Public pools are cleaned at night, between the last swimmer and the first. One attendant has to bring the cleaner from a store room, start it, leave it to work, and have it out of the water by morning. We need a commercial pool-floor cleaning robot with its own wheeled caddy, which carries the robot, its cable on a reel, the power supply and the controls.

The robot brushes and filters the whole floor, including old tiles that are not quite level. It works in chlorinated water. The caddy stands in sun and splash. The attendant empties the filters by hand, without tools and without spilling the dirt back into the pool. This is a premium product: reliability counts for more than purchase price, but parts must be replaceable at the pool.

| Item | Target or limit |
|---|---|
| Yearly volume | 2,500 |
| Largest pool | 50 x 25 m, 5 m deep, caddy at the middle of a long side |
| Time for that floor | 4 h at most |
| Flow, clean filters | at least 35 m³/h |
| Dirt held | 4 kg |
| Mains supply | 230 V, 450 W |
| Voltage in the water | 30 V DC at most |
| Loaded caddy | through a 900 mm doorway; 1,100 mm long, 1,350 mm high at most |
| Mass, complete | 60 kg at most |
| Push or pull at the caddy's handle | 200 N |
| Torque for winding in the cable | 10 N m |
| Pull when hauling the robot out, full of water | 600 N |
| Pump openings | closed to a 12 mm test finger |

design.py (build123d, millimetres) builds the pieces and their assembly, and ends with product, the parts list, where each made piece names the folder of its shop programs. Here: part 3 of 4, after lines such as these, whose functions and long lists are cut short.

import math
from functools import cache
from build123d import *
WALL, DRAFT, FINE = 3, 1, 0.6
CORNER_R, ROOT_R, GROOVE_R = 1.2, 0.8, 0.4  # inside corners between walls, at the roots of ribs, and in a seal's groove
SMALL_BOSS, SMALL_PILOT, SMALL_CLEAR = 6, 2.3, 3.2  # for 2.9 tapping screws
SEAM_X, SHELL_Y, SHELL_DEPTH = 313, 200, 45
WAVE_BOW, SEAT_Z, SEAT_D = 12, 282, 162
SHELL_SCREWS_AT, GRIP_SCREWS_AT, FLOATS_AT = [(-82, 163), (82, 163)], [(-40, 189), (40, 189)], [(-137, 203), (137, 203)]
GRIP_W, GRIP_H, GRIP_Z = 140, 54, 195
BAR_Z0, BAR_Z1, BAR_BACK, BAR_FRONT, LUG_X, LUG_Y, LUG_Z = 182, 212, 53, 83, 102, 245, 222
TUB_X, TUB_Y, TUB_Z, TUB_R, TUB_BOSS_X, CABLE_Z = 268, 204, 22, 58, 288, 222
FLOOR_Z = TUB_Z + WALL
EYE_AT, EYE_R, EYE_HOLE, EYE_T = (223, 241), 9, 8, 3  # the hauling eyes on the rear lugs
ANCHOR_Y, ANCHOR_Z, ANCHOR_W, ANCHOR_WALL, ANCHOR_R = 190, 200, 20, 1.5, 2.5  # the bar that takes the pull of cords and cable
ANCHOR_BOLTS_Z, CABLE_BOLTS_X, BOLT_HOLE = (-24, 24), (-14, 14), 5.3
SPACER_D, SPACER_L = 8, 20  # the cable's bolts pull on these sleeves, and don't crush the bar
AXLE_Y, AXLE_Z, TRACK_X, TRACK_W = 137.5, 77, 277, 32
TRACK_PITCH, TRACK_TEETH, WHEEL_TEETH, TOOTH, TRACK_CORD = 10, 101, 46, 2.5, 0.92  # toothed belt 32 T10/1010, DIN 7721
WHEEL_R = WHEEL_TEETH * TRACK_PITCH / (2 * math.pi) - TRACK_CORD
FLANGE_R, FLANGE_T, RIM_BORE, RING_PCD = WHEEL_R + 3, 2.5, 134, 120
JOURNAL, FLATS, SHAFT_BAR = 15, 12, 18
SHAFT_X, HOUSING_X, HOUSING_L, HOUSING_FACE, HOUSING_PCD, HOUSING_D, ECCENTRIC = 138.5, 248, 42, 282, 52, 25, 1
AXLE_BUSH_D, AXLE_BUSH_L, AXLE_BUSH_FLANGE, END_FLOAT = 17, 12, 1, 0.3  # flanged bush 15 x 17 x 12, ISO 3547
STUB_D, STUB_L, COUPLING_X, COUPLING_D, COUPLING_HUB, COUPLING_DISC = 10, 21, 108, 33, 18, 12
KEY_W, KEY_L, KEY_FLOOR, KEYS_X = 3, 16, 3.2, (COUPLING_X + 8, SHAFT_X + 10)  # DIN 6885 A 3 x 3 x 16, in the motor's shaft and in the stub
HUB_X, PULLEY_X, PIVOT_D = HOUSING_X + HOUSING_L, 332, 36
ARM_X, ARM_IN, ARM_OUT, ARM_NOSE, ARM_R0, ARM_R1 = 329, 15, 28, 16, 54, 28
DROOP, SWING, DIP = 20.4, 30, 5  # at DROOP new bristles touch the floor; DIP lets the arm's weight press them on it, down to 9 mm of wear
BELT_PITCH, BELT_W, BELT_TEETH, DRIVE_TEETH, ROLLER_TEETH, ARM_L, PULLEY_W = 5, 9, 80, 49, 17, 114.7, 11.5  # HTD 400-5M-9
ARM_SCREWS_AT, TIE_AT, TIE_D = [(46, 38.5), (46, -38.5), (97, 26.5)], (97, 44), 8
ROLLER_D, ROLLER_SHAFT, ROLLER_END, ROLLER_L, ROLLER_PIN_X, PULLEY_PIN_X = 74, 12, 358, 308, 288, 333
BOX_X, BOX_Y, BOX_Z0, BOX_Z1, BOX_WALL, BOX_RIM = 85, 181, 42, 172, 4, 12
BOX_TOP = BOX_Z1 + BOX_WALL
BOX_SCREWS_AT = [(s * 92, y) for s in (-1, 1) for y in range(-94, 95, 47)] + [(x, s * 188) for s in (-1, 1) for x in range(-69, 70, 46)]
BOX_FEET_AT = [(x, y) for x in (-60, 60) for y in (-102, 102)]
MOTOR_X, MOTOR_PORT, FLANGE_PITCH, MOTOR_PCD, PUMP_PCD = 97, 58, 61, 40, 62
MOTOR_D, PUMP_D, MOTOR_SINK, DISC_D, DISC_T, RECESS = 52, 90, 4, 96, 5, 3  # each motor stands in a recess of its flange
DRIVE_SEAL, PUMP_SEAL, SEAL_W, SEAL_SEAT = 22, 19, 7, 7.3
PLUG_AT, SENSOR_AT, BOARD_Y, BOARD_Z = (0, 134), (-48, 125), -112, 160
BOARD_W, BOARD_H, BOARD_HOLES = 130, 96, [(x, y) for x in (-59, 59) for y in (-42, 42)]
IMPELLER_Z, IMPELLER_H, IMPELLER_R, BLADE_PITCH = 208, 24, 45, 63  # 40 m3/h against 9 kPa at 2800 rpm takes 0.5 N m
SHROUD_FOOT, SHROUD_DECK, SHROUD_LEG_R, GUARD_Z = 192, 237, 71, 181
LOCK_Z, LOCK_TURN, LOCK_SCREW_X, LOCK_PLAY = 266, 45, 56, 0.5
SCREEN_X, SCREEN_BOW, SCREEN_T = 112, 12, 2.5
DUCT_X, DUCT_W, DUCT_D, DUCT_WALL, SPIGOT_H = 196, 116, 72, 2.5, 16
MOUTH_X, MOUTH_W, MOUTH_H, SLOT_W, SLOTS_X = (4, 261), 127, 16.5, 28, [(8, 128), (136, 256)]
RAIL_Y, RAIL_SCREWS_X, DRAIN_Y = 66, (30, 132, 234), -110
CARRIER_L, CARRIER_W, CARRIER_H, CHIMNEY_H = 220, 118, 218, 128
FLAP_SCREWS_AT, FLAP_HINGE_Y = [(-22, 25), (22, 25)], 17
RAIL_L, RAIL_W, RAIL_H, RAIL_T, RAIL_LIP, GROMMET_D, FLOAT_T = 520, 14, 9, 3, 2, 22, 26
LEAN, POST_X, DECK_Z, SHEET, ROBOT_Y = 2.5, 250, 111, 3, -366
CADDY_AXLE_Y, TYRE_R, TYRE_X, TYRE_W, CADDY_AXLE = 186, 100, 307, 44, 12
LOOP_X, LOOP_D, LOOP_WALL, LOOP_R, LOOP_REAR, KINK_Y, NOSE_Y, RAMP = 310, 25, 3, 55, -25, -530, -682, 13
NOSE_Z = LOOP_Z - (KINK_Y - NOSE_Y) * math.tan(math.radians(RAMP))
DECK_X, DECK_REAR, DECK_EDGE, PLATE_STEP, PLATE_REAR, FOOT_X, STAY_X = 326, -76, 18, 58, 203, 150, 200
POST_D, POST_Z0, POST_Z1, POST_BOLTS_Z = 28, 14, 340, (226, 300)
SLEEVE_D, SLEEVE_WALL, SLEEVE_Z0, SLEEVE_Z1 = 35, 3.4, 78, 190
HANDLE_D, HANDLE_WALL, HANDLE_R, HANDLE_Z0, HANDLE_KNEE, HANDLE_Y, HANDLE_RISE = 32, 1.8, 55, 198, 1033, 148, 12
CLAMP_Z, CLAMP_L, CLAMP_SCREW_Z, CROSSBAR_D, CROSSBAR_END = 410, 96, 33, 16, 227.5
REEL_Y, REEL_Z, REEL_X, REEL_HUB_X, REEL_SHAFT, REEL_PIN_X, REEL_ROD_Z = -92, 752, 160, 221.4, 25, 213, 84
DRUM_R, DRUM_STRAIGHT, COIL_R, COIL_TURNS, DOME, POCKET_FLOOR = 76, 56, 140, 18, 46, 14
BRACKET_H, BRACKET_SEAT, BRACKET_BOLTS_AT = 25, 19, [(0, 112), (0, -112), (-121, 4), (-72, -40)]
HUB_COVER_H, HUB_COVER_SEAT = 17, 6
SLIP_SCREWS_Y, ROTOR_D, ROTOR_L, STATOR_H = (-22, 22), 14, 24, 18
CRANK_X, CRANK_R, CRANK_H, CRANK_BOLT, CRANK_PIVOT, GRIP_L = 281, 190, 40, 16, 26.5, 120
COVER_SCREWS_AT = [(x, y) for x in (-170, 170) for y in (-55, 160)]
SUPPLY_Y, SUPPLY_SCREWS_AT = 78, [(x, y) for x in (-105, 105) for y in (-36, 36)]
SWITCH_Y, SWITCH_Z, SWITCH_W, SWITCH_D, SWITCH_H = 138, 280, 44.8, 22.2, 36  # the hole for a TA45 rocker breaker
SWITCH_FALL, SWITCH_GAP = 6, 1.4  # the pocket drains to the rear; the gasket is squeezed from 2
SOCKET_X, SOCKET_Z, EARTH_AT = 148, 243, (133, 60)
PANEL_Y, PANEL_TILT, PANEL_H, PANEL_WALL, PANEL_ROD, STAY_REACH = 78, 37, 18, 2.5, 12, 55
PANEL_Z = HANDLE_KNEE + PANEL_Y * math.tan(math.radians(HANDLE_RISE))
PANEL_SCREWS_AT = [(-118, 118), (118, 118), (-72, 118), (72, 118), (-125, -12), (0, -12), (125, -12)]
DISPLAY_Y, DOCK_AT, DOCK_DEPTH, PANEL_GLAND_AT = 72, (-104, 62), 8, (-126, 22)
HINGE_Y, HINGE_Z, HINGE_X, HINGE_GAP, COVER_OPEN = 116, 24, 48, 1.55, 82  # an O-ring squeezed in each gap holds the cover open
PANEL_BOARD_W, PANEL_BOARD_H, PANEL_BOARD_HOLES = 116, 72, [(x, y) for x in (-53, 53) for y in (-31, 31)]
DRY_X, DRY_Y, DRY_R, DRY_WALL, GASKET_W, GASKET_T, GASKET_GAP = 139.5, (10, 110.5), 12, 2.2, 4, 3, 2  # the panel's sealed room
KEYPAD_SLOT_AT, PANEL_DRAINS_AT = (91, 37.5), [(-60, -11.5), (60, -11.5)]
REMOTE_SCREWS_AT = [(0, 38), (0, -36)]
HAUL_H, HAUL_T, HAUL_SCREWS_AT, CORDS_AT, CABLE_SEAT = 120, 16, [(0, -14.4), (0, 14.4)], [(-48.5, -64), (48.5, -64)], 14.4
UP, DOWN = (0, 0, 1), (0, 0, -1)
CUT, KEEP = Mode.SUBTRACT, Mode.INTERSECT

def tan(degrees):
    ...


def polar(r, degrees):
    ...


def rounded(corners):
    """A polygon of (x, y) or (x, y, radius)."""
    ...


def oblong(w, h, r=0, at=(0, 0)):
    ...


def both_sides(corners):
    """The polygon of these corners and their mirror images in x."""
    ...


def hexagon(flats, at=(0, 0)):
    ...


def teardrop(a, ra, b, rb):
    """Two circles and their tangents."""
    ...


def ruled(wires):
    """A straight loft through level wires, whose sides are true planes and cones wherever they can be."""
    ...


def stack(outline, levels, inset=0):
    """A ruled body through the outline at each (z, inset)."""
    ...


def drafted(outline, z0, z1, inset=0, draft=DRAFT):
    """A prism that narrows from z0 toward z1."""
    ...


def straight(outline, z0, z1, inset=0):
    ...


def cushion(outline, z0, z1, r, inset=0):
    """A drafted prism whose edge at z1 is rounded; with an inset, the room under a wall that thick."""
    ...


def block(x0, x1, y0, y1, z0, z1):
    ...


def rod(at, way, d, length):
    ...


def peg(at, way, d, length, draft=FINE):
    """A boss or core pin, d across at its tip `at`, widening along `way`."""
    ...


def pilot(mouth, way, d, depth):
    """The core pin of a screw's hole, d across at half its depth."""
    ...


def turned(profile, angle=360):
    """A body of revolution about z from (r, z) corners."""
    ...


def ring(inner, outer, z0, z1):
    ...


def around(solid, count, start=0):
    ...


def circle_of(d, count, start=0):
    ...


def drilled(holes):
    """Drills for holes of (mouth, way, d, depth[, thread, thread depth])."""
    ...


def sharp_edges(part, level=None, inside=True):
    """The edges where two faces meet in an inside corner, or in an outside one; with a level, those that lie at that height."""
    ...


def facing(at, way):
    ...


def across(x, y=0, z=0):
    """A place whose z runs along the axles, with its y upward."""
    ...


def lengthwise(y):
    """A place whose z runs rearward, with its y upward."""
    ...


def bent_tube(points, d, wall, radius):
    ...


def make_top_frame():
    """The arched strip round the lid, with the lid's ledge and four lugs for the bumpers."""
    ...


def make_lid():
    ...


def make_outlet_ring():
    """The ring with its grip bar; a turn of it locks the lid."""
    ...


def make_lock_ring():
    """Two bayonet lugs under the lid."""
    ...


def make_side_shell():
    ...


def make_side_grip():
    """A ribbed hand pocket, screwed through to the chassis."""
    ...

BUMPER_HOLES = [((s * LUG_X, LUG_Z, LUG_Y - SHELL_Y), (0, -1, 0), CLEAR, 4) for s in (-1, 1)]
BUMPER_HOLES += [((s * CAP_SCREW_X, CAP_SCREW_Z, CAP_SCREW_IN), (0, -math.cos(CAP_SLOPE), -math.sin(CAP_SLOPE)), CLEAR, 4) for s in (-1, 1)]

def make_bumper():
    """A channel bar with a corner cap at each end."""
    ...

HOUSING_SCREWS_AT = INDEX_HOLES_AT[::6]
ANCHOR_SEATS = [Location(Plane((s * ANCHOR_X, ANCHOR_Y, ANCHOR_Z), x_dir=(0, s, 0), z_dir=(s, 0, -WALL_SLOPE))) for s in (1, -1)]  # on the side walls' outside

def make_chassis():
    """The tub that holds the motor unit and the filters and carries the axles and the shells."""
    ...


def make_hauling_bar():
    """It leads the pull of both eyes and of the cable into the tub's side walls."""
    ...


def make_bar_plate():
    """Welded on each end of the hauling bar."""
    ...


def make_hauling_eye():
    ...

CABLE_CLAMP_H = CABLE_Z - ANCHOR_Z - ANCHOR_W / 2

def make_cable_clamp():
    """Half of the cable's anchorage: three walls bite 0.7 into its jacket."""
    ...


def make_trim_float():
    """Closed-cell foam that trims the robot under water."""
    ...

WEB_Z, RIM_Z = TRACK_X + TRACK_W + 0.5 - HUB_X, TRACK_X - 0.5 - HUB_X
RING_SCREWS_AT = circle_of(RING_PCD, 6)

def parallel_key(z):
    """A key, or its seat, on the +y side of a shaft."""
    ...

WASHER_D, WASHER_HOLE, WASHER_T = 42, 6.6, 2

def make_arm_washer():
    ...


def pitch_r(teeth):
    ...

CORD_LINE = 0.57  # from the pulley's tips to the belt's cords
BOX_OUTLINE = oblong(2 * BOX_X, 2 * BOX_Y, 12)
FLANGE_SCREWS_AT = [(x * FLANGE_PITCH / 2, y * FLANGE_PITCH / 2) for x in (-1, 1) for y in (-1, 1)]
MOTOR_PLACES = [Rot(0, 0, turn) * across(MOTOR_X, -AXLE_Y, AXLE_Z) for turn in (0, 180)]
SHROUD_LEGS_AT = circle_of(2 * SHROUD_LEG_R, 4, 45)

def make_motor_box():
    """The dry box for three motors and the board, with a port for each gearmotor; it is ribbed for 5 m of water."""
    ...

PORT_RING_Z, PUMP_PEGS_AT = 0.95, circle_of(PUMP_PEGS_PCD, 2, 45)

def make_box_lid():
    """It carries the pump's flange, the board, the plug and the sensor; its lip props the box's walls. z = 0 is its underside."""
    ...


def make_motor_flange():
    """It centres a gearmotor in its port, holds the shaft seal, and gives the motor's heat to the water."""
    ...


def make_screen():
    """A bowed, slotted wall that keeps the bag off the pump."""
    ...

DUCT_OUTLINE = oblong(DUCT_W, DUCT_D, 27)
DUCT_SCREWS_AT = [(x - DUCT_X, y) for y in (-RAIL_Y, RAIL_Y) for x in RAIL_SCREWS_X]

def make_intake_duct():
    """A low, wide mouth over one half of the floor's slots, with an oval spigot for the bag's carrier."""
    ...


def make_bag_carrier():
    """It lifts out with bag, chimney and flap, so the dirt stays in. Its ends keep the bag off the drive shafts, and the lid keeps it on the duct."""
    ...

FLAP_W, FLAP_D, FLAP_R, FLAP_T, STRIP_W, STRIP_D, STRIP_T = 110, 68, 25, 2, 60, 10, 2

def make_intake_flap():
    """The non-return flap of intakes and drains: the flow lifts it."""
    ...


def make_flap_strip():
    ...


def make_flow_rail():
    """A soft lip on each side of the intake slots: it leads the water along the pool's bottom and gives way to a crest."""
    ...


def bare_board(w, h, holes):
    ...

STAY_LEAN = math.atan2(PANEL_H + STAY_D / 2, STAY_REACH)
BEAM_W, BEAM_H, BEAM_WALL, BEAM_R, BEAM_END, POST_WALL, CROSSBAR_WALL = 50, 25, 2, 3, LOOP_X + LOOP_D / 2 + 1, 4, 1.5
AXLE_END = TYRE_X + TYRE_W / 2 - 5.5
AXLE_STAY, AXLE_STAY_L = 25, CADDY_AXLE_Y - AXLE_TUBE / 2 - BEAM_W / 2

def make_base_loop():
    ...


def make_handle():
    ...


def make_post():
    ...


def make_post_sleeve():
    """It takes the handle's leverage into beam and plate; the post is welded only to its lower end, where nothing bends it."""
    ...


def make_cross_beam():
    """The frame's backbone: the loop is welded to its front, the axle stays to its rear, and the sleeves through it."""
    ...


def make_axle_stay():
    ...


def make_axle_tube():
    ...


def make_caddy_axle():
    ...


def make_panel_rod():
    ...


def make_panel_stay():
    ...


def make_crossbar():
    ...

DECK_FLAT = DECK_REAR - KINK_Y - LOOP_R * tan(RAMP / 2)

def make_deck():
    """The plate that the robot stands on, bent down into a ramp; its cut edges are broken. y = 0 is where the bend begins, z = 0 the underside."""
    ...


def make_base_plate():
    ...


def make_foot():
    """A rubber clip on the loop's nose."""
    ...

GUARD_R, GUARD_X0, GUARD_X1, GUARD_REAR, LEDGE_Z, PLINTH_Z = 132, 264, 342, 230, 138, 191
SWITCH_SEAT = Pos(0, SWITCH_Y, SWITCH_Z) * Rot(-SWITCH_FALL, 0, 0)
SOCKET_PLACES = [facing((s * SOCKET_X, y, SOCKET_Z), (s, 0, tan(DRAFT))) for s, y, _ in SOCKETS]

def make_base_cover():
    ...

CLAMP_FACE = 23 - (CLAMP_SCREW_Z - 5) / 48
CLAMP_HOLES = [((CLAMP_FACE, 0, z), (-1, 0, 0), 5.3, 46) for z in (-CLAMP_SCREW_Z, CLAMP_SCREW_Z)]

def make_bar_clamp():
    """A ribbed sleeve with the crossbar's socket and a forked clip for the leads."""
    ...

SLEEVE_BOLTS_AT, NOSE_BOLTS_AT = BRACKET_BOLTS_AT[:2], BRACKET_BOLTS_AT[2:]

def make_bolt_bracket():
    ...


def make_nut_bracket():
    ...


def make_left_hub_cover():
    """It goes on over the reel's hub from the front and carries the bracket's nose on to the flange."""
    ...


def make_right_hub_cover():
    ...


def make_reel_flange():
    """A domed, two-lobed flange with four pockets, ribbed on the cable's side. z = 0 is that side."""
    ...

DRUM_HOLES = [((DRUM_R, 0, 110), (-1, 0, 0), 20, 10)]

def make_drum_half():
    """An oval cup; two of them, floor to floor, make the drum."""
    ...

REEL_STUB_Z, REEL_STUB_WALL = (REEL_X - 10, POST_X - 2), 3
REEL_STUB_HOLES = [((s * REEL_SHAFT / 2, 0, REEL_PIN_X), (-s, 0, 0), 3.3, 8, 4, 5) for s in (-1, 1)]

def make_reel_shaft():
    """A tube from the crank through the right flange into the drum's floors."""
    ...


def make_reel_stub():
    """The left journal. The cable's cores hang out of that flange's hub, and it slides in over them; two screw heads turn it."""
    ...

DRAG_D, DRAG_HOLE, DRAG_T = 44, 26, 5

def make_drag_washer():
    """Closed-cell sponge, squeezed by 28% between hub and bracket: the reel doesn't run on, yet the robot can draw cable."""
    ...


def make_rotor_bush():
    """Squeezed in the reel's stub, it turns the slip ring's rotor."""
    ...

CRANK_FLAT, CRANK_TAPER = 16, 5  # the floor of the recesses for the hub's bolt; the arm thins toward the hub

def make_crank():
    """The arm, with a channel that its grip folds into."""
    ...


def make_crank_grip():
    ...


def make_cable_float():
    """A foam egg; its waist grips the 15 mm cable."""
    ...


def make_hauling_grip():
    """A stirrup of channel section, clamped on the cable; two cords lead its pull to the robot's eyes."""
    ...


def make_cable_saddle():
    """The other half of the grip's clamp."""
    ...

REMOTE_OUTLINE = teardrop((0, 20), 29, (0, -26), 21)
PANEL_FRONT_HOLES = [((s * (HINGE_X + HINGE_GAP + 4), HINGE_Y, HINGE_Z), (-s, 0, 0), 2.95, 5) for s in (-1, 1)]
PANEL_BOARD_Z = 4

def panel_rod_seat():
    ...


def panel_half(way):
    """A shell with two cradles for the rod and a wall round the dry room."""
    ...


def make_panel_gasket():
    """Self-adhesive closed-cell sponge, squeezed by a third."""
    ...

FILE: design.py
@cache
def panel_front_moulding():
    dock, under = Pos(*DOCK_AT), PANEL_H - PANEL_WALL
    posts = [(x, DISPLAY_Y + y, PANEL_BOARD_Z) for x, y in PANEL_BOARD_HOLES] + [(x, y, 0) for x, y in PANEL_SCREWS_AT]
    lugs = [oblong(4, 10, 1.6, (s * (HINGE_X + HINGE_GAP + 1.9), HINGE_Y)) for s in (-1, 1)]
    with BuildPart() as front:
        add(panel_half(1))
        add(dock * drafted(REMOTE_OUTLINE, under + 1, PANEL_H - DOCK_DEPTH - PANEL_WALL, -PANEL_WALL - 0.4))
        add([peg((x, y, z), UP, SMALL_BOSS, under + 1 - z) for x, y, z in posts])
        add([cushion(lug, PANEL_H, HINGE_Z + 4.5, 1) for lug in lugs] + [drafted(oblong(84, 3.4, at=(0, HINGE_Y + 2.6)), PANEL_H, HINGE_Z + 7)])
        add([dock * drafted(REMOTE_OUTLINE, PANEL_H, PANEL_H - DOCK_DEPTH, -0.4), panel_rod_seat()], mode=CUT)
        fillet(sharp_edges(front.part, PANEL_H - DOCK_DEPTH), CORNER_R)
        add([pilot((x, y, z), UP, SMALL_PILOT, under - z) for x, y, z in posts], mode=CUT)
        add([straight(oblong(84, 46, 2, (0, DISPLAY_Y)), under, PANEL_H), straight(oblong(18, 6, 1, KEYPAD_SLOT_AT), under, PANEL_H)], mode=CUT)  # display; keypad's PHR-7 plug, 15.8 x 4.5
    return front.part


def make_panel_front():
    with BuildPart() as front:
        add(panel_front_moulding())
        add(drilled(PANEL_FRONT_HOLES), mode=CUT)
    return front.part


def make_panel_back():
    with BuildPart() as back:
        add(panel_half(-1))
        add([peg((x, y, 0), DOWN, 9.6, PANEL_H - 2) for x, y in PANEL_SCREWS_AT])
        add([peg((x, y, -WALL), DOWN, 6, PANEL_H) for x, y in PANEL_SCREWS_AT] + [rod((x, y, 0), DOWN, SMALL_CLEAR, WALL) for x, y in PANEL_SCREWS_AT], mode=CUT)
        add([panel_rod_seat(), rod((*PANEL_GLAND_AT, -PANEL_H), UP, 12.3, PANEL_WALL)], mode=CUT)
        add([rod((x, y, -PANEL_H), UP, 4, PANEL_WALL) for x, y in PANEL_DRAINS_AT], mode=CUT)  # what runs in at seam and rod runs out here
    return back.part


COVER_HOLES = [((s * HINGE_X, 0, 0), (-s, 0, 0), 3.1, 4.5) for s in (-1, 1)]


@cache
def display_cover_moulding():
    plate = both_sides([(12, -104, 2), (12, -100), (64, -100, 5), (64, -8, 2), (HINGE_X - 1, -8), (HINGE_X - 1, -0.5)])
    with BuildPart() as cover:
        add(straight(plate, -1, 1))
        add([rod((s * HINGE_X, 0, 0), (-s, 0, 0), 7, 4.2) for s in (-1, 1)])
        add(drafted(oblong(6, 2, at=(0, -101)), -1, PANEL_H + 1 - HINGE_Z))  # it shuts on this lip
    return cover.part


def make_display_cover():
    with BuildPart() as cover:
        add(display_cover_moulding())
        add(drilled(COVER_HOLES), mode=CUT)
    return cover.part


REMOTE_H, REMOTE_BASE, REMOTE_KEYS = 14, 10, teardrop((0, 14), 18, (0, -20), 9)


def make_remote_top():
    with BuildPart() as top:
        add(cushion(REMOTE_OUTLINE, 0, REMOTE_H, 8))
        add(cushion(REMOTE_OUTLINE, -1, REMOTE_H, 8, 2), mode=CUT)
        add([peg((x, y, 0), UP, SMALL_BOSS, REMOTE_H - 1.5) for x, y in REMOTE_SCREWS_AT])
        add([pilot((x, y, 0), UP, SMALL_PILOT, REMOTE_H - 2.5) for x, y in REMOTE_SCREWS_AT] + [straight(REMOTE_KEYS, REMOTE_H - 3, REMOTE_H, -0.2)], mode=CUT)
    return top.part


def make_remote_base():
    with BuildPart() as base:
        add(cushion(REMOTE_OUTLINE, 0, -REMOTE_BASE, 3))
        add(cushion(REMOTE_OUTLINE, 1, -REMOTE_BASE, 3, 2), mode=CUT)
        add([peg((x, y, 0), DOWN, 9.6, REMOTE_BASE - 1) for x, y in REMOTE_SCREWS_AT])
        add([peg((x, y, -WALL), DOWN, 6, REMOTE_BASE) for x, y in REMOTE_SCREWS_AT] + [rod((x, y, 0), DOWN, SMALL_CLEAR, WALL) for x, y in REMOTE_SCREWS_AT], mode=CUT)
        add([rod((x, -31, -REMOTE_BASE), UP, 3, 2) for x in (-11, 11)], mode=CUT)  # drains; the transmitter is sealed in itself
    return base.part


def make_panel_board():
    return bare_board(PANEL_BOARD_W, PANEL_BOARD_H, PANEL_BOARD_HOLES)


# Bought parts

def solid_of(*bodies, less=()):
    with BuildPart() as piece:
        add(list(bodies))
        if less:
            add(list(less), mode=CUT)
    return piece.part


def tapping_screw(d, length):
    r, h = 0.95 * d, 0.83 * d
    shank = turned([(0, -length), (0.1 * d, -length), (d / 2, 0.8 * d - length), (d / 2, 0), (r, 0), (r, 0.58 * h), (0.62 * d, h), (0, h)])
    return solid_of(shank, less=around(block(-0.1 * d, 0.45 * d, -0.1 * d, 0.1 * d, h / 2, h), 4))


def button_screw(d, length):
    r, h = {4: 3.8, 5: 4.75, 6: 5.25}[d], 0.55 * d
    shank = turned([(0, -length), (0.39 * d, -length), (d / 2, 0.6 - length), (d / 2, 0), (r, 0), (r, 0.15 * h), (0.9 * r, 0.4 * h), (0.7 * r, 0.75 * h), (0.4 * r, h), (0, h)])
    return solid_of(shank, less=[straight(hexagon({4: 2.5, 5: 3, 6: 4}[d]), 0.35 * h, h)])


def countersunk_screw(d, length):
    r = 1.12 * d
    shank = turned([(0, -length), (0.4 * d, -length), (d / 2, 0.5 - length), (d / 2, d / 2 - r), (r, 0), (0, 0)])
    return solid_of(shank, less=[straight(hexagon(0.6 * d), -0.4 * d, 0)])


def cap_screw(d, length):
    r = 0.875 * d
    shank = turned([(0, -length), (0.39 * d, -length), (d / 2, 0.5 - length), (d / 2, 0), (r, 0), (r, 0.9 * d), (0.9 * r, d), (0, d)])
    return solid_of(shank, less=[straight(hexagon(0.75 * d), 0.45 * d, d)])


def hex_nut(d, flats, height):
    return solid_of(straight(hexagon(flats), 0, height), less=[rod((0, 0, 0), UP, d, height)])


def lock_nut(d, flats, height, whole):
    return solid_of(hex_nut(d, flats, height), turned([(d / 2, height), (0.47 * flats, height), (0.4 * flats, whole), (d / 2, whole)]))


def o_ring(bore, cord):
    return solid_of(Solid.make_torus((bore + cord) / 2, cord / 2))


def box_o_ring():
    path = BOX_OUTLINE(0, 0.5)
    with BuildPart() as seal:
        with BuildSketch(Plane(path @ 0, z_dir=path % 0)):
            Circle(1.5)
        sweep(path=path)
    return seal.part


def lip_seal(shaft, outer):
    return solid_of(ring(shaft, outer + 0.2, 0, SEAL_W), less=[ring(shaft + 3, outer - 3, 2, SEAL_W)])


def gearmotor_case():
    """The front face is z = 0: planetary gearbox, motor, and the cap over its commutation board."""
    body = turned([(0, -135), (22, -135), (24, -133), (24, -118), (25, -118), (25, -58), (MOTOR_D / 2, -58), (MOTOR_D / 2, 0), (5.05, 0), (5.05, -10), (0, -10)])
    return solid_of(body, less=[rod((x, y, 0), DOWN, 4, 9) for x, y in circle_of(MOTOR_PCD, 4, 45)])

def gearmotor_output():
    face = MOTOR_X - MOTOR_SINK
    return solid_of(rod((0, 0, -9.9), UP, STUB_D, COUPLING_X + COUPLING_HUB - face + 9.4), less=[parallel_key(KEYS_X[0] - face)])


def coupling_hub():
    """A slit, keyed hub of the Oldham coupling, with its tenon; the clamp screw is left out."""
    top = COUPLING_HUB - 0.1
    tenon = Rot(0, 0, 45) * block(-20, 20, -4.5, 4.5, top, top + 4) & rod((0, 0, 0), UP, COUPLING_D, 30)
    key_slot = block(-KEY_W / 2 - 0.01, KEY_W / 2 + 0.01, 0, KEY_FLOOR + KEY_W + 0.2, 0, top)
    return solid_of(rod((0, 0, 0), UP, COUPLING_D, top), tenon,
                    less=[rod((0, 0, 0), UP, STUB_D, top), key_slot, block(-0.7, 0.7, -20, -6, 0, 11), rod((5, -10.5, 5.5), (1, 0, 0), 7.4, 12)])


def coupling_disc():
    slots = [Rot(0, 0, turn) * block(-20, 20, -4.52, 4.52, z, z + 4) for turn, z in ((45, 0), (-45, COUPLING_DISC - 4))]
    return solid_of(rod((0, 0, 0), UP, COUPLING_D, COUPLING_DISC), less=slots)


def axle_bush():
    """z = 0 is its thrust face."""
    bore, seat = JOURNAL / 2 + 0.04, AXLE_BUSH_D / 2 + 0.03
    return solid_of(turned([(bore + 0.3, 0), (11.5, 0), (11.5, AXLE_BUSH_FLANGE), (seat, AXLE_BUSH_FLANGE), (seat, AXLE_BUSH_L - 0.8), (seat - 0.45, AXLE_BUSH_L), (bore, AXLE_BUSH_L), (bore, 0.3)]))


def track():
    """The teeth lie one pitch apart on the line of the cords, which starts at the top of the driven wheel."""
    r = WHEEL_R + TRACK_CORD

    def place(run):
        lap, run = divmod(run, math.pi * r + 2 * AXLE_Y)
        return Rot(0, 0, 180 * lap) * Pos(max(run - math.pi * r, 0) - AXLE_Y, 0) * Rot(0, 0, math.degrees(min(run / r, math.pi))) * Pos(0, WHEEL_R)
    first = math.radians((DROOP - 90) % (360 / WHEEL_TEETH)) * r
    belt = teardrop((-AXLE_Y, 0), AXLE_Z, (AXLE_Y, 0), AXLE_Z)
    tooth = straight(both_sides([(1.75, -TOOTH), (2.85, 0.5)]), 0, TRACK_W)
    return solid_of(straight(belt, 0, TRACK_W).cut(straight(belt, 0, TRACK_W, AXLE_Z - WHEEL_R)), *[place(first + k * TRACK_PITCH) * tooth for k in range(TRACK_TEETH)])


def grommet():
    r = GROMMET_D / 2
    return solid_of(turned([(7.3, -2), (r + 2.5, -2), (r + 2.5, 0), (r, 0), (r, WALL), (r + 2.5, WALL), (r + 2.5, WALL + 2), (7.3, WALL + 2)]))


def earth_tag():
    return solid_of(ring(4.3, 8, 0, 0.8), block(-2, 2, 3, 9, 0, 0.8), rod((0, 7, 2), (0, 1, 0), 4, 9))


def pump_stator():
    r = PUMP_D / 2
    body = turned([(0, -100), (r - 5, -100), (r, -95), (r, -82), (r - 1, -82), (r - 1, -14), (r, -14), (r, 0), (4.05, 0), (4.05, -10), (0, -10)])
    return solid_of(body, less=[rod((x, y, 0), DOWN, 5, 11) for x, y in circle_of(PUMP_PCD, 4)])


PUMP_SHAFT = IMPELLER_Z + IMPELLER_H - BOX_Z1 + DISC_T


def pump_rotor():
    return solid_of(rod((0, 0, -9.9), UP, 8, PUMP_SHAFT + 9.9), less=[block(-5, 5, 3, 5, PUMP_SHAFT - IMPELLER_H - 1, PUMP_SHAFT), rod((0, 0, PUMP_SHAFT), DOWN, 4, 10)])


def cable_plug():
    return solid_of(turned([(0, -14), (10, -14), (10, 0), (16, 0), (16, 8), (14, 10), (14, 58), (11, 61), (0, 61)]), rod((0, 0, CABLE_Z - BOX_TOP), (0, 1, 0), 24, 40), less=[ring(22, 27.4, 0, 1.5)])


def pressure_sensor():
    return solid_of(turned([(0, -22), (14, -22), (14, -8), (12, -8), (12, 0), (6, 0), (6, 18), (2.5, 18), (2.5, -6), (0, -6)]), less=[ring(14, 19.4, -1.5, 0)])


def socket(d):
    """A panel socket or gland; z = 0 is the panel's face."""
    return solid_of(rod((0, 0, -9), UP, d, 9), straight(hexagon(d + 5), 0, 4), rod((0, 0, 4), UP, d + 1, 6), less=[rod((0, 0, 2), UP, d - 4, 8)])


def lead_plug(d):
    return solid_of(turned([(0, 2), (d / 2 - 2, 2), (d / 2 - 2, 10), (d / 2 + 1, 10), (d / 2 + 1, 32), (4, 48), (0, 48)]))


def tuft(length, root, tip):
    return ruled([oblong(root, root)(0), oblong(tip, tip)(length)])


def roller_brush():
    """Rows of tufts in a core; z = 0 is the inner end."""
    core, pin = 17, ROLLER_PIN_X - 2
    tufts = [facing((*polar(core - 1, turn), z), (*polar(1, turn), 0)) * tuft(ROLLER_D / 2 - core + 0.8, 3.4, 7)
             for k in range(14) for turn in [(k + 0.5) * 360 / 14] for z in range(6 + 6 * (k % 2), ROLLER_L - 3, 12) if abs(z - pin) > 6 or k % 7 not in (0, 6) and k != 7]
    return solid_of(ring(ROLLER_SHAFT + 0.1, 2 * core, 0, ROLLER_L), *tufts, less=[rod((-20, 0, pin), (1, 0, 0), 3, 40)])


def brush_belt():
    cords = teardrop((0, 0), pitch_r(DRIVE_TEETH), (-ARM_L, 0), pitch_r(ROLLER_TEETH))
    line = cords()
    spots = [(line.edges()[0].length / 2 / line.length + k / BELT_TEETH) % 1 for k in range(BELT_TEETH)]
    teeth = [rod(line @ u + Vector(UP).cross(line % u) * 1.1, UP, 2.9, BELT_W) for u in spots]
    return solid_of(straight(cords, 0, BELT_W, -1.15).cut(straight(cords, 0, BELT_W, CORD_LINE)), *teeth)


SIDE_BRUSH_X = ARM_X + ARM_NOSE + 1


def side_brush():
    """A cone of long, soft tufts on a hub that is screwed to the shaft's end. They fold against floor and wall and carry nothing."""
    seat = ROLLER_END - SIDE_BRUSH_X
    hub = turned([(6.05, 0), (11, 0), (18, 12), (16, 22), (9, 27), (5.5, 27), (5.5, seat + WALL), (2.7, seat + WALL), (2.7, seat), (6.05, seat)])
    rows = [(16, 52, 13, 9, 44), (14, 39, 13, 15, 46), (11, 26, 12, 20, 40), (7, 13, 9.5, 24, 34)]  # count, angle, r, z, length
    tufts = [t for count, angle, r, z, length in rows for t in around(Pos(r, 0, z) * Rot(0, angle, 0) * tuft(length, 3, 7.5), count, angle)]
    return solid_of(hub, *tufts)


def filter_bag():
    """It stands on the carrier's floor; an elastic collar grips the chimney, and a zip along its top opens it for emptying."""
    sack, top = oblong(CARRIER_L - 10, CARRIER_W - 10, 26), CARRIER_H - 10
    rows = [(DUCT_WALL, 0), (top - 26, 0), (top - 8, 9), (top, 24)]
    room = stack(sack, [(z + (0.8 if k == 0 else -0.8), i) for k, (z, i) in enumerate(rows)], 0.8).cut(straight(DUCT_OUTLINE, 0, 22, -1.5))
    return solid_of(stack(sack, rows), block(-76, 76, -3, 3, top, top + 2), less=[room, drafted(DUCT_OUTLINE, 0, 70, 0.1, FINE)])


def tyre():
    w = TYRE_W / 2
    half = [(62, w - 5), (68, w - 1), (84, w), (94, w - 3), (98.5, 12), (97, 11), (99.4, 10), (TYRE_R, 4.5), (98, 3.5), (TYRE_R, 2.5)]
    return solid_of(turned(half + [(r, -z) for r, z in reversed(half)]))


def wheel_hub():
    w, end = TYRE_W / 2, AXLE_END - TYRE_X - 0.2
    disc = turned([(6.1, -w), (16, -w), (16, -2), (58, -2), (58, 5 - w), (62, 5 - w), (62, w - 5), (58, w - 5), (58, 2), (20, 2), (20, end), (6.1, end)])
    return solid_of(disc, *around(block(15, 59, -1.5, 1.5, 8 - w, w - 8), 10))


def wound_cable():
    """Four layers on the drum, drawn as one body."""
    pitch = (2 * REEL_X - 1) / COIL_TURNS
    crest = lambda k, out: (COIL_R - 0.4 * pitch * (1 - out), k * pitch - REEL_X + 0.5)
    with BuildPart() as coil:
        with BuildSketch(Plane.XZ.offset(-DRUM_STRAIGHT / 2)) as layers:
            with BuildLine():
                for k in range(COIL_TURNS):
                    ThreePointArc(crest(k, 0), crest(k + 0.5, 1), crest(k + 1, 0))
                Polyline(crest(COIL_TURNS, 0), (DRUM_R, REEL_X - 0.5), (DRUM_R - REEL_X * tan(FINE), 0), (DRUM_R, 0.5 - REEL_X), crest(0, 0))
            make_face()
        section = layers.sketch.face()
        half = [Solid.revolve(section, 180, Axis((0, DRUM_STRAIGHT / 2, 0), UP)), Solid.extrude(section, (0, -DRUM_STRAIGHT, 0))]
        add(half + [piece.rotate(Axis.Z, 180) for piece in half])
    return coil.part


def robot_strap():
    """It ties the rear bumper's bar to an upright. Drawn wound on the upright in four turns, as when the robot drives off."""
    return solid_of(ring(HANDLE_D - 0.1, HANDLE_D + 16, 0, 25))


def power_supply():
    fins = [block(x, x + 3, -50, 50, 48, 58) for x in range(-110, 111, 20)]
    return solid_of(block(-120, 120, -50, 50, 0, 48), *fins, less=[rod((x, y, 0), UP, 4, 10) for x, y in SUPPLY_SCREWS_AT])


def mains_switch():
    """A snap-in rocker under a splash cap."""
    barbs = [block(s * SWITCH_W / 2 - 0.6, s * SWITCH_W / 2 + 0.6, -5, 5, -8, -WALL - SWITCH_GAP - 0.05) for s in (-1, 1)]
    return solid_of(cushion(oblong(58, 34, 4), 0, 5, 1.5), cushion(oblong(42, 24, 4), 5, 13, 5), straight(oblong(SWITCH_W, SWITCH_D), -SWITCH_H, 0, 0.1), *barbs)


def slip_ring_stator():
    """z = 0 is the face of its flange."""
    body = turned([(0, -26.4), (12.5, -26.4), (12.5, 0), (19, 0), (19, STATOR_H - 4), (16, STATOR_H), (8, STATOR_H), (8, STATOR_H - 12), (0, STATOR_H - 12)])
    return solid_of(body, straight(oblong(24, 54, 11), 0, WALL), less=[rod((0, y, 0), UP, SMALL_CLEAR, WALL) for y in SLIP_SCREWS_Y])


ROTOR_PLUG, ELBOW_Z = oblong(5.4, 13, 2.5), STATOR_H + 38


def slip_ring_rotor():
    return solid_of(rod((0, 0, 0), DOWN, ROTOR_D, ROTOR_L), less=[straight(ROTOR_PLUG, -ROTOR_L, 6 - ROTOR_L)])


def elbow_plug():
    with BuildPart() as plug:
        add(bent_tube([(0, 0, STATOR_H), (0, 0, ELBOW_Z), (0, -56, ELBOW_Z)], 26, 0, 15))
        add(rod((0, 0, STATOR_H), DOWN, 16, 12))
    return plug.part


def beam_plug():
    inside = oblong(BEAM_W, BEAM_H, BEAM_R)
    return solid_of(cushion(inside, 0, 2.5, 1.5), stack(inside, [(0, 0), (-11, 0), (-12, 0.5)], BEAM_WALL - 0.04), less=[straight(inside, -12, 0, BEAM_WALL + 2)])


def keypad():
    sheet = rounded([(-64, 8, 5), (134, 8, 5), (134, 108, 18), (65, 108), (65, 33), (-64, 33)])
    return solid_of(straight(sheet, 0, 1), *[rod((x, 22, 1), UP, 15, 0.8) for x in (-33, -11, 11, 33)])


# Places

STANCE = Pos(0, CADDY_AXLE_Y, TYRE_R) * Rot(LEAN, 0, 0) * Pos(0, -CADDY_AXLE_Y, -TYRE_R)
ROBOT = STANCE * Pos(0, ROBOT_Y, DECK_Z)
SIDES = [ROBOT, ROBOT * Rot(0, 0, 180)]  # right and rear, left and front
AXLES = [side * across(0, y, AXLE_Z) * Rot(0, 0, DROOP + (y > 0) * 180 / WHEEL_TEETH) for side in SIDES for y in (-AXLE_Y, AXLE_Y)]  # right front, right rear, left rear, left front
HOUSINGS = [side * across(HOUSING_X, y, AXLE_Z) for side in SIDES for y in (-AXLE_Y, AXLE_Y)]
DRIVE_ARMS = [axle * Pos(0, 0, ARM_X) for axle in AXLES[::2]]  # front, rear
IDLE_ARMS = [side * across(ARM_X, AXLE_Y, AXLE_Z) * Rot(0, 0, -DROOP) for side in reversed(SIDES)]
ARMS = [(arm, hand) for pair in zip(DRIVE_ARMS, IDLE_ARMS) for arm, hand in zip(pair, (-1, 1))]
ROLLERS = [arm * Pos(-ARM_L, 0, -ARM_X) for arm in DRIVE_ARMS]
ROLLER_ENDS = [roller * Rot(turn, 0, 0) for roller in ROLLERS for turn in (0, 180)]
MOTORS = [ROBOT * place for place in MOTOR_PLACES]
SHELLS = [side * across(SEAM_X) for side in SIDES]
BUMPERS = [side * lengthwise(SHELL_Y) for side in SIDES]
DUCTS = [side * Pos(DUCT_X, 0, FLOOR_Z) for side in SIDES]
CARRIERS = [duct * Pos(0, 0, MOUTH_H) * Rot(0, 0, 90) for duct in DUCTS]
ANCHOR = ROBOT * Pos(0, ANCHOR_Y, ANCHOR_Z)
CABLE_CLAMP = ROBOT * Pos(0, ANCHOR_Y, CABLE_Z)
BOX_LID = ROBOT * Pos(0, 0, BOX_Z1)
BOARD = ROBOT * Pos(0, BOARD_Y, BOARD_Z) * Rot(0, 180, 0)
REEL = STANCE * across(0, REEL_Y, REEL_Z)
REEL_ENDS = [REEL, REEL * Rot(0, 180, 0)]
BRACKETS = [STANCE * across(s * POST_X, 0, REEL_Z) for s in (1, -1)]
CRANK = REEL * Pos(0, 0, CRANK_X)
ROTOR = REEL_ENDS[1] * Pos(0, 0, REEL_STUB_Z[1])
SLIP_RING = REEL_ENDS[1] * Pos(0, 0, POST_X + BRACKET_H)
RELIEF = REEL_ENDS[1] * facing((DRUM_R - WALL - 0.7, 0, DRUM_HOLES[0][0][2]), (-1, 0, 0))
CLAMPS = [STANCE * Pos(s * POST_X, 0, CLAMP_Z) * Rot(0, 90 - 90 * s, 0) for s in (1, -1)]
CADDY_WHEELS = [STANCE * Pos(0, CADDY_AXLE_Y, TYRE_R) * Rot(0, 90 * s, 0) for s in (1, -1)]
PANEL = STANCE * Pos(0, PANEL_Y, PANEL_Z) * Rot(0, 0, 180) * Rot(PANEL_TILT, 0, 0)
PANEL_BOARD = PANEL * Pos(0, DISPLAY_Y, PANEL_BOARD_Z) * Rot(0, 180, 0)
DISPLAY_COVER = PANEL * Pos(0, HINGE_Y, HINGE_Z) * Rot(-COVER_OPEN, 0, 0)
REMOTE = PANEL * Pos(*DOCK_AT, PANEL_H - DOCK_DEPTH + REMOTE_BASE)
SOCKETS_AT = [STANCE * place for place in SOCKET_PLACES]
SWITCH = STANCE * SWITCH_SEAT * Pos(0, 0, SWITCH_GAP)
PANEL_GLAND = PANEL * facing((*PANEL_GLAND_AT, -PANEL_H), DOWN)
HAUL = STANCE * Pos(-140, -61, LEDGE_Z) * Rot(90 - DRAFT, 0, 0) * Pos(0, HAUL_H)  # stowed behind the robot, on the base cover's ledge
FLOAT = HAUL * Pos(76, 0)
FLIP = Rot(180, 0, 0)
FLAPS = [carrier * Pos(0, 0, CHIMNEY_H) for carrier in CARRIERS] + [ROBOT * Pos(s * DUCT_X, DRAIN_Y, TUB_Z) * FLIP for s in (1, -1)]  # intakes, drains
EARTH = STANCE * Pos(*EARTH_AT, DECK_Z)
GUIDE_RINGS = [axle * Pos(0, 0, HUB_X + RIM_Z) * FLIP for axle in AXLES]


def heads(holes):
    """The places of screws that bear on the mouths of these holes."""
    return [facing(at, -Vector(way)) for at, way, *_ in holes]


SCREWS = {
    "Box screw": [ROBOT * Pos(x, y, BOX_TOP) for x, y in BOX_SCREWS_AT],
    "Foot screw": [ROBOT * Pos(x, y, TUB_Z) * FLIP for x, y in BOX_FEET_AT],
    "Flange screw": [motor * Pos(x, y, DISC_T) for motor in MOTORS for x, y in FLANGE_SCREWS_AT],
    "Motor screw": [motor * Pos(x, y, DISC_T + 1) for motor in MOTORS for x, y in circle_of(MOTOR_PCD, 4, 45)],
    "Pump screw": [BOX_LID * Pos(x, y, -0.2) for x, y in circle_of(PUMP_PCD, 4)],
    "Pump nut": [BOX_LID * Pos(0, 0, BOX_WALL)],
    "Board screw": [BOARD * Pos(x, y, 1.6) for x, y in BOARD_HOLES] + [PANEL_BOARD * Pos(x, y, 1.6) for x, y in PANEL_BOARD_HOLES],
    "Impeller screw": [ROBOT * Pos(0, 0, IMPELLER_Z + IMPELLER_H + WALL)],
    "Shroud screw": [ROBOT * Pos(x, y, SHROUD_FOOT + WALL) for x, y in SHROUD_LEGS_AT],
    "Grille screw": [ROBOT * Pos(s * SHROUD_LEG_R, 0, SHROUD_DECK + WALL) for s in (-1, 1)],
    "Duct screw": [duct * Pos(x, y, -WALL - RAIL_T) * FLIP for duct in DUCTS for x, y in DUCT_SCREWS_AT],
    "Ring screw": [guide * Pos(x, y, FLANGE_T) for guide in GUIDE_RINGS for x, y in RING_SCREWS_AT],
    "Anchor bolt": [ROBOT * seat * Pos(0, z) for seat in ANCHOR_SEATS for z in ANCHOR_BOLTS_Z],
    "Cable bolt": [CABLE_CLAMP * Pos(x, 0, CABLE_CLAMP_H) for x in CABLE_BOLTS_X],
    "Flap screw": [flap * Pos(x, y, FLAP_T + STRIP_T) for flap in FLAPS for x, y in FLAP_SCREWS_AT],
    "Housing screw": [housing * Pos(x, y, HOUSING_FACE + WALL - HOUSING_X) for housing in HOUSINGS for x, y in HOUSING_SCREWS_AT],
    "Axle screw": [axle * Pos(0, 0, PULLEY_X + WASHER_T + PULLEY_W * (k % 2 == 0)) for k, axle in enumerate(AXLES)],
    "Arm screw": [arm * Pos(hand * u, v, WALL) for arm, hand in ARMS for u, v in ARM_SCREWS_AT],
    "Tie screw": [arm * Pos(hand * TIE_AT[0], TIE_AT[1], WALL - ARM_IN) for arm, hand in ARMS],
    "Brush screw": [end * Pos(0, 0, ROLLER_END + WALL) for end in ROLLER_ENDS],
    "Shell screw": [shell * Pos(y, z, TUB_BOSS_X + WALL - SEAM_X) for spots in (SHELL_SCREWS_AT, GRIP_SCREWS_AT) for shell in SHELLS for y, z in spots],
    "Bumper screw": [bumper * head for bumper in BUMPERS for head in heads(BUMPER_HOLES)],
    "Lock screw": [ROBOT * Pos(s * LOCK_SCREW_X, 0, SEAT_Z + 8) for s in (-1, 1)],
    "Cover screw": [STANCE * Pos(x, y, DECK_Z - SHEET) * FLIP for x, y in COVER_SCREWS_AT],
    "Supply screw": [STANCE * Pos(x, SUPPLY_Y + y, DECK_Z - SHEET) * FLIP for x, y in SUPPLY_SCREWS_AT],
    "Wheel screw": [wheel * Pos(0, 0, AXLE_END + WASHER_T) for wheel in CADDY_WHEELS],
    "Handle bolt": [STANCE * Pos(s * POST_X, 0, z) * lengthwise(HANDLE_D / 2) for s in (1, -1) for z in POST_BOLTS_Z],
    "Bracket bolt": [bracket * Pos(x, y, BRACKET_SEAT) for bracket in BRACKETS for x, y in SLEEVE_BOLTS_AT],
    "Nose bolt": [bracket * Pos(x, y, s * BRACKET_SEAT) * Rot(90 - 90 * s, 0, 0) for bracket, s in zip(BRACKETS, (1, -1)) for x, y in NOSE_BOLTS_AT],
    "Stub screw": [REEL_ENDS[1] * head for head in heads(REEL_STUB_HOLES)],
    "Clamp bolt": [clamp * head for clamp in CLAMPS for head in heads(CLAMP_HOLES)],
    "Crank bolt": [CRANK * facing((CRANK_FLAT, 0, CRANK_BOLT), (1, 0, 0))],
    "Pivot bolt": [CRANK * facing((24.05, -CRANK_R, CRANK_PIVOT), (1, 0, 0))],
    "Slip ring screw": [SLIP_RING * Pos(0, y, WALL) for y in SLIP_SCREWS_Y],
    "Earth screw": [EARTH * Pos(0, 0, -SHEET) * FLIP],
    "Earth nut": [EARTH * Pos(0, 0, z) for z in (0.5, 4.5)],
    "Panel screw": [PANEL * Pos(x, y, -WALL) * FLIP for x, y in PANEL_SCREWS_AT] + [REMOTE * Pos(x, y, -WALL) * FLIP for x, y in REMOTE_SCREWS_AT],
    "Saddle screw": [HAUL * Pos(x, y, WALL) for x, y in HAUL_SCREWS_AT],
    "Reel nut": [end * Pos(0, y, REEL_X + POCKET_FLOOR + 1.6) for end in REEL_ENDS for y in (-REEL_ROD_Z, REEL_ROD_Z)],
    "Socket nut": [place * Pos(0, 0, -WALL - 0.06) * FLIP for place in SOCKETS_AT[1:]] + [BOX_LID * Pos(*PLUG_AT) * FLIP],
    "Gland nut": [SOCKETS_AT[0] * Pos(0, 0, -WALL - 0.06) * FLIP, PANEL_GLAND * Pos(0, 0, -PANEL_WALL) * FLIP],
    "Sensor nut": [BOX_LID * Pos(*SENSOR_AT, BOX_WALL)],
}
GRIPS = {"Handle bolt": HANDLE_D, "Bracket bolt": 2 * BRACKET_SEAT, "Nose bolt": BRACKET_SEAT + BRACKET_H + HUB_COVER_SEAT, "Crank bolt": 2 * CRANK_FLAT, "Pivot bolt": 48.1,
         "Clamp bolt": 2 * CLAMP_FACE, "Anchor bolt": WALL + EYE_T, "Cable bolt": 2 * CABLE_CLAMP_H + ANCHOR_WALL + SPACER_L}
SCREWS["Nut"] = [bolt * Pos(0, 0, -grip) * FLIP for name, grip in GRIPS.items() for bolt in SCREWS[name]]

# Plugs on the boards: reference, x, y
BOARD_PLUGS = {"J1": (-38, 34), "J2": (42, -6), "J3": (2, 36), "J4": (34, 34), "J5": (-54, -6)}
PANEL_PLUGS = {"J1": (44, -8), "J2": (-12, 26), "J3": (-44, -6)}


def spot(place, x=0, y=0, z=0):
    return list((place * Pos(x, y, z)).position)


def way(place, x=0, y=0, z=1):
    return list((place * Pos(x, y, z)).position - place.position)


def named(piece, *numbers):
    return [f"{piece}-{n}" for n in numbers]


def put(copies, origin, travel=40, **more):
    return {"put": [copies] if isinstance(copies, str) else copies, "from": origin, "travel": travel, **more}


def drive_in(piece, *numbers, travel=25):
    """Steps for these screws or nuts, one for each way that they come from."""
    ways = {}
    for n in numbers or range(1, len(SCREWS[piece]) + 1):
        ways.setdefault(tuple(round(v, 5) for v in way(SCREWS[piece][n - 1])), []).append(f"{piece}-{n}")
    return [put(copies, list(origin), travel) for origin, copies in ways.items()]


def group(name, first, *steps):
    return {"group": name, "steps": [{"put": [first]}, *steps]}


def lead(d, finish, *runs):
    """A cable through runs of (body, place, points)."""
    points = [(body, spot(place, *p)) for body, place, spots in runs for p in spots]
    ways = [(Vector(points[min(k + 1, len(points) - 1)][1]) - Vector(points[max(k - 1, 0)][1])).normalized() for k in range(len(points))]
    return {"d": d, "finish": finish, "through": [[body, at, list(toward)] for (body, at), toward in zip(points, ways)]}


def thread(male, d, pitch, z0, z1, at=(0, 0)):
    return {"male": male, "d": d, "pitch": pitch, "from": [*at, z0], "to": [*at, z1]}


def copies(piece, places):
    return [place * piece for place in places]


if __name__ == "__main__":
    tap13, tap16, small13, m4x10, m5x12, m6x12 = tapping_screw(4.2, 13), tapping_screw(4.2, 16), tapping_screw(2.9, 13), button_screw(4, 10), button_screw(5, 12), button_screw(6, 12)
    washer, flap, shift = make_arm_washer(), make_intake_flap(), lambda places, z: [place * Pos(0, 0, z) for place in places]
    bushes = [housing * end for housing in HOUSINGS for end in (Pos(), Pos(0, 0, HOUSING_L - END_FLOAT) * FLIP)]
    hubs = [axle * end for axle in AXLES[::2] for end in (Pos(0, 0, COUPLING_X), Pos(0, 0, COUPLING_X + 2 * COUPLING_HUB + COUPLING_DISC) * Rot(0, 180, 0))]
    under_deck = DECK_Z - SHEET
    assembly = Compound(children=[
        STANCE * Pos(0, 0, under_deck) * make_base_plate(),  # Base plate-1
        STANCE * make_base_loop(),  # Base loop-1
        STANCE * Pos(0, DECK_REAR - DECK_FLAT, under_deck) * make_deck(),  # Deck-1
        STANCE * Pos(0, 0, under_deck - BEAM_H / 2) * make_cross_beam(),  # Cross beam-1
        *copies(beam_plug(), [STANCE * Rot(0, 0, turn) * across(BEAM_END, 0, under_deck - BEAM_H / 2) for turn in (0, 180)]),  # Beam plug
        *copies(make_axle_stay(), [STANCE * Pos(x, 0, under_deck - AXLE_STAY / 2) * lengthwise(BEAM_W / 2) for x in (STAY_X, -STAY_X)]),  # Axle stay
        CADDY_WHEELS[0] * make_axle_tube(),  # Axle tube-1
        CADDY_WHEELS[0] * make_caddy_axle(),  # Caddy axle-1
        *copies(tyre(), shift(CADDY_WHEELS, TYRE_X)),  # Tyre
        *copies(wheel_hub(), shift(CADDY_WHEELS, TYRE_X)),  # Wheel hub
        *copies(washer, shift(CADDY_WHEELS, AXLE_END)),  # Hub washer
        *copies(m6x12, SCREWS["Wheel screw"]),  # Wheel screw
        *copies(make_post_sleeve(), [STANCE * Pos(s * POST_X, 0, SLEEVE_Z0) for s in (1, -1)]),  # Post sleeve
        *copies(make_post(), [STANCE * Pos(s * POST_X, 0, POST_Z0) for s in (1, -1)]),  # Post
        *copies(solid_of(turned([(0, -4), (13, -4), (14, 0), (10.04, 0), (10.04, 13), (9.4, 14), (0, 14)])), [STANCE * Pos(s * POST_X, 0, POST_Z0) for s in (1, -1)]),  # Post plug
        *copies(make_foot(), [across(*spot(STANCE, s * FOOT_X, NOSE_Y, NOSE_Z)) for s in (1, -1)]),  # Foot
        STANCE * Pos(0, SUPPLY_Y, DECK_Z) * power_supply(),  # Power supply-1
        *copies(m4x10, SCREWS["Supply screw"]),  # Supply screw
        *copies(button_screw(4, 12), SCREWS["Earth screw"]),  # Earth screw
        EARTH * solid_of(ring(4.3, 8, 0, 0.5)),  # Earth washer-1
        EARTH * Pos(0, 0, 3.7) * earth_tag(),  # Earth tag-1
        *copies(hex_nut(4, 7, 3.2), SCREWS["Earth nut"]),  # Earth nut
        STANCE * make_base_cover(),  # Base cover-1
        *copies(tap13, SCREWS["Cover screw"]),  # Cover screw
        SWITCH * mains_switch(),  # Mains switch-1
        SWITCH * Pos(0, 0, -SWITCH_GAP / 2) * solid_of(straight(oblong(56, 32, 3), -1, 1), less=[straight(oblong(SWITCH_W, SWITCH_D), -1, 1)]),  # Switch gasket-1
        SOCKETS_AT[0] * socket(12),  # Panel socket-1
        PANEL_GLAND * solid_of(rod((0, 0, -9), UP, 12, 9), straight(hexagon(15), 0, 4), rod((0, 0, 4), UP, 14, 10), less=[rod((0, 0, -9), UP, 5, 23)]),  # Panel gland-1
        SOCKETS_AT[1] * socket(20),  # Mains inlet-1
        SOCKETS_AT[2] * socket(20),  # Output socket-1
        *copies(hex_nut(12, 15, 4), SCREWS["Gland nut"]),  # Gland nut
        *copies(hex_nut(20, 24, 5), SCREWS["Socket nut"]),  # Socket nut
        SOCKETS_AT[0] * lead_plug(12),  # Panel plug-1
        SOCKETS_AT[2] * lead_plug(20),  # Output plug-1
        STANCE * make_handle(),  # Handle-1
        *copies(button_screw(5, 40), SCREWS["Handle bolt"]),  # Handle bolt
        *copies(robot_strap(), [STANCE * Pos(s * POST_X, 0, 320) for s in (1, -1)]),  # Robot strap
        *copies(make_bar_clamp(), CLAMPS),  # Bar clamp
        STANCE * across(0, 0, CLAMP_Z) * make_crossbar(),  # Crossbar-1
        *copies(button_screw(5, 55), SCREWS["Clamp bolt"]),  # Clamp bolt
        *copies(make_bolt_bracket(), BRACKETS),  # Bolt bracket
        *copies(make_nut_bracket(), [bracket * Rot(0, 180, 0) for bracket in BRACKETS]),  # Nut bracket
        *copies(button_screw(5, 45), SCREWS["Bracket bolt"]),  # Bracket bolt
        BRACKETS[0] * Rot(0, 180, 0) * Pos(0, 0, BRACKET_H) * make_right_hub_cover(),  # Right hub cover-1
        BRACKETS[1] * Pos(0, 0, BRACKET_H) * make_left_hub_cover(),  # Left hub cover-1
        *copies(button_screw(5, 60), SCREWS["Nose bolt"]),  # Nose bolt
        *copies(lock_nut(5, 8, 4.7, 6.2), SCREWS["Nut"]),  # Nut
        *copies(make_reel_flange(), shift(REEL_ENDS, REEL_X)),  # Reel flange
        *copies(make_drum_half(), REEL_ENDS),  # Drum half
        *copies(solid_of(rod((0, 0, 0), DOWN, 6, 370)), [REEL * Pos(0, y, 185) for y in (-REEL_ROD_Z, REEL_ROD_Z)]),  # Reel rod
        *copies(solid_of(ring(6.4, 12, 0, 1.6)), shift(SCREWS["Reel nut"], -1.6)),  # Reel washer
        *copies(lock_nut(6, 10, 5.2, 7), SCREWS["Reel nut"]),  # Reel nut

        RELIEF * solid_of(turned([(7.3, -3), (10.04, -3), (10.04, 0), (12.5, 0), (12.5, 12), (7.3, 12)])),  # Cable relief-1
        REEL * wound_cable(),  # Wound cable-1
        REEL * make_reel_shaft(),  # Reel shaft-1
        REEL * facing((-16, 0, REEL_PIN_X), (1, 0, 0)) * solid_of(rod((0, 0, 0), UP, 8, 32)),  # Reel pin-1
        REEL_ENDS[1] * make_reel_stub(),  # Reel stub-1
        *copies(cap_screw(4, 5), SCREWS["Stub screw"]),  # Stub screw
        *copies(make_drag_washer(), shift(REEL_ENDS, (REEL_HUB_X + POST_X - BRACKET_H - DRAG_T) / 2)),  # Drag washer
        CRANK * make_crank(),  # Crank-1
        CRANK * Pos(0, -CRANK_R, CRANK_PIVOT) * make_crank_grip(),  # Crank grip-1
        *copies(o_ring(5, 2), [CRANK * facing((s * 12.6, -CRANK_R, CRANK_PIVOT), (s, 0, 0)) for s in (1, -1)]),  # Grip O-ring
        *copies(button_screw(5, 40), SCREWS["Crank bolt"]),  # Crank bolt
        *copies(button_screw(5, 55), SCREWS["Pivot bolt"]),  # Pivot bolt
        ROTOR * slip_ring_rotor(),  # Slip ring rotor-1
        ROTOR * Pos(0, 0, -ROTOR_L) * solid_of(straight(ROTOR_PLUG, -18, 6, -0.03)),  # Rotor plug-1
        *copies(make_rotor_bush(), shift([ROTOR], -10) + shift([ROTOR], -20)),  # Rotor bush
        SLIP_RING * slip_ring_stator(),  # Slip ring stator-1
        *copies(small13, SCREWS["Slip ring screw"]),  # Slip ring screw
        SLIP_RING * elbow_plug(),  # Elbow plug-1
        STANCE * across(0, PANEL_Y, PANEL_Z) * make_panel_rod(),  # Panel rod-1
        PANEL * Rot(-math.degrees(STAY_LEAN), 0, 0) * make_panel_stay(),  # Panel stay-1
        PANEL * make_panel_front(),  # Panel front-1
        PANEL * make_panel_back(),  # Panel back-1
        PANEL * Pos(0, 0, -GASKET_GAP / 2) * make_panel_gasket(),  # Panel gasket-1
        *copies(small13, SCREWS["Panel screw"]),  # Panel screw
        PANEL_BOARD * make_panel_board(),  # Panel board-1
        PANEL * Pos(0, DISPLAY_Y, PANEL_H - PANEL_WALL) * solid_of(block(-48, 48, -27, 27, -7, 0), block(-41.5, 41.5, -22.5, 22.5, 0, 3)),  # Display-1
        PANEL * Pos(0, DISPLAY_Y, PANEL_H) * solid_of(straight(oblong(128, 75, 5), 0, 1), less=[block(-42, 42, -23, 23, 0, 1)]),  # Display bezel-1
        PANEL * Pos(0, 0, PANEL_H) * keypad(),  # Keypad-1
        PANEL * Pos(100, 56, PANEL_H + 1) * solid_of(straight(oblong(44, 46, 9), 0, 0.8), less=[block(-23, 23, -0.6, 0.6, 0.4, 1)]),  # Power keys-1
        DISPLAY_COVER * make_display_cover(),  # Display cover-1
        *copies(solid_of(rod((0, 0, 0), UP, 3, 8)), [PANEL * facing((s * (HINGE_X + HINGE_GAP + 3.6), HINGE_Y, HINGE_Z), (-s, 0, 0)) for s in (1, -1)]),  # Hinge pin
        *copies(o_ring(3, 2), [PANEL * facing((s * (HINGE_X + HINGE_GAP / 2), HINGE_Y, HINGE_Z), (s, 0, 0)) for s in (1, -1)]),  # Hinge O-ring
        REMOTE * make_remote_base(),  # Remote base-1
        REMOTE * make_remote_top(),  # Remote top-1
        REMOTE * solid_of(straight(REMOTE_KEYS, 2 - REMOTE_BASE, REMOTE_H + 0.5), straight(REMOTE_KEYS, 9, REMOTE_H - 2, -1.5), *[rod((x, 14 + y, REMOTE_H), UP, 10, 1.5) for x, y in circle_of(20, 4) + [(0, -33)]]),  # Remote keypad-1
        FLOAT * Rot(0, 90, 0) * make_cable_float(),  # Cable float-1
        HAUL * make_hauling_grip(),  # Hauling grip-1
        HAUL * make_cable_saddle(),  # Cable saddle-1
        *copies(small13, SCREWS["Saddle screw"]),  # Saddle screw
        ROBOT * make_chassis(),  # Chassis-1
        ROBOT * make_top_frame(),  # Top frame-1
        ROBOT * make_lid(),  # Lid-1
        ROBOT * Pos(0, 0, SEAT_Z) * make_outlet_ring(),  # Outlet ring-1
        ROBOT * Pos(0, 0, LOCK_Z) * make_lock_ring(),  # Lock ring-1
        ROBOT * Pos(0, 0, SEAT_Z - WALL - 1.2) * o_ring(134, 3.5),  # Lock O-ring-1
        *copies(small13, SCREWS["Lock screw"]),  # Lock screw
        *copies(make_side_shell(), SHELLS),  # Side shell
        *copies(make_side_grip(), [shell * Pos(0, GRIP_Z) for shell in SHELLS]),  # Side grip
        *copies(tap16, SCREWS["Shell screw"]),  # Shell screw
        *copies(make_bumper(), BUMPERS),  # Bumper
        *copies(tap13, SCREWS["Bumper screw"]),  # Bumper screw
        *copies(make_trim_float(), [side * across(TUB_X + 3, y, z) for side in SIDES for y, z in FLOATS_AT]),  # Trim float
        ANCHOR * make_hauling_bar(),  # Hauling bar-1
        *copies(make_bar_plate(), [ROBOT * seat * Pos(0, 0, -WALL - EYE_T) for seat in ANCHOR_SEATS]),  # Bar plate
        *copies(make_hauling_eye(), [ANCHOR * across(s * LUG_X - EYE_T / 2) for s in (1, -1)]),  # Hauling eye
        *copies(button_screw(5, 16), SCREWS["Anchor bolt"]),  # Anchor bolt
        *copies(make_cable_clamp(), [CABLE_CLAMP * FLIP, CABLE_CLAMP]),  # Cable clamp
        *copies(button_screw(5, 55), SCREWS["Cable bolt"]),  # Cable bolt
        *copies(solid_of(ring(BOLT_HOLE, SPACER_D, 0, SPACER_L)), shift(SCREWS["Cable bolt"], -GRIPS["Cable bolt"])),  # Cable spacer
        *copies(make_flow_rail(), [side * Pos(0, RAIL_Y, TUB_Z) * FLIP for side in SIDES]),  # Flow rail
        *copies(make_intake_duct(), DUCTS),  # Intake duct
        *copies(tap16, SCREWS["Duct screw"]),  # Duct screw
        *copies(make_bag_carrier(), CARRIERS),  # Bag carrier
        *copies(flap, FLAPS[:2]),  # Intake flap
        *copies(flap, FLAPS[2:]),  # Drain flap
        *copies(make_flap_strip(), [place * Pos(0, FLAP_SCREWS_AT[0][1], FLAP_T) for place in FLAPS]),  # Flap strip
        *copies(small13, SCREWS["Flap screw"]),  # Flap screw
        *copies(filter_bag(), CARRIERS),  # Filter bag
        *copies(make_screen(), [side * across(SCREEN_X) for side in SIDES]),  # Screen
        ROBOT * make_motor_box(),  # Motor box-1
        *copies(tapping_screw(4.2, 19), SCREWS["Foot screw"]),  # Foot screw
        BOX_LID * Pos(0, 0, -1.15) * box_o_ring(),  # Box O-ring-1
        BOX_LID * make_box_lid(),  # Box lid-1
        *copies(tap16, SCREWS["Box screw"]),  # Box screw
        *copies(make_motor_flange(), MOTORS),  # Motor flange
        *copies(o_ring(58, 2.5), shift(MOTORS, -PORT_RING_Z)),  # Flange O-ring
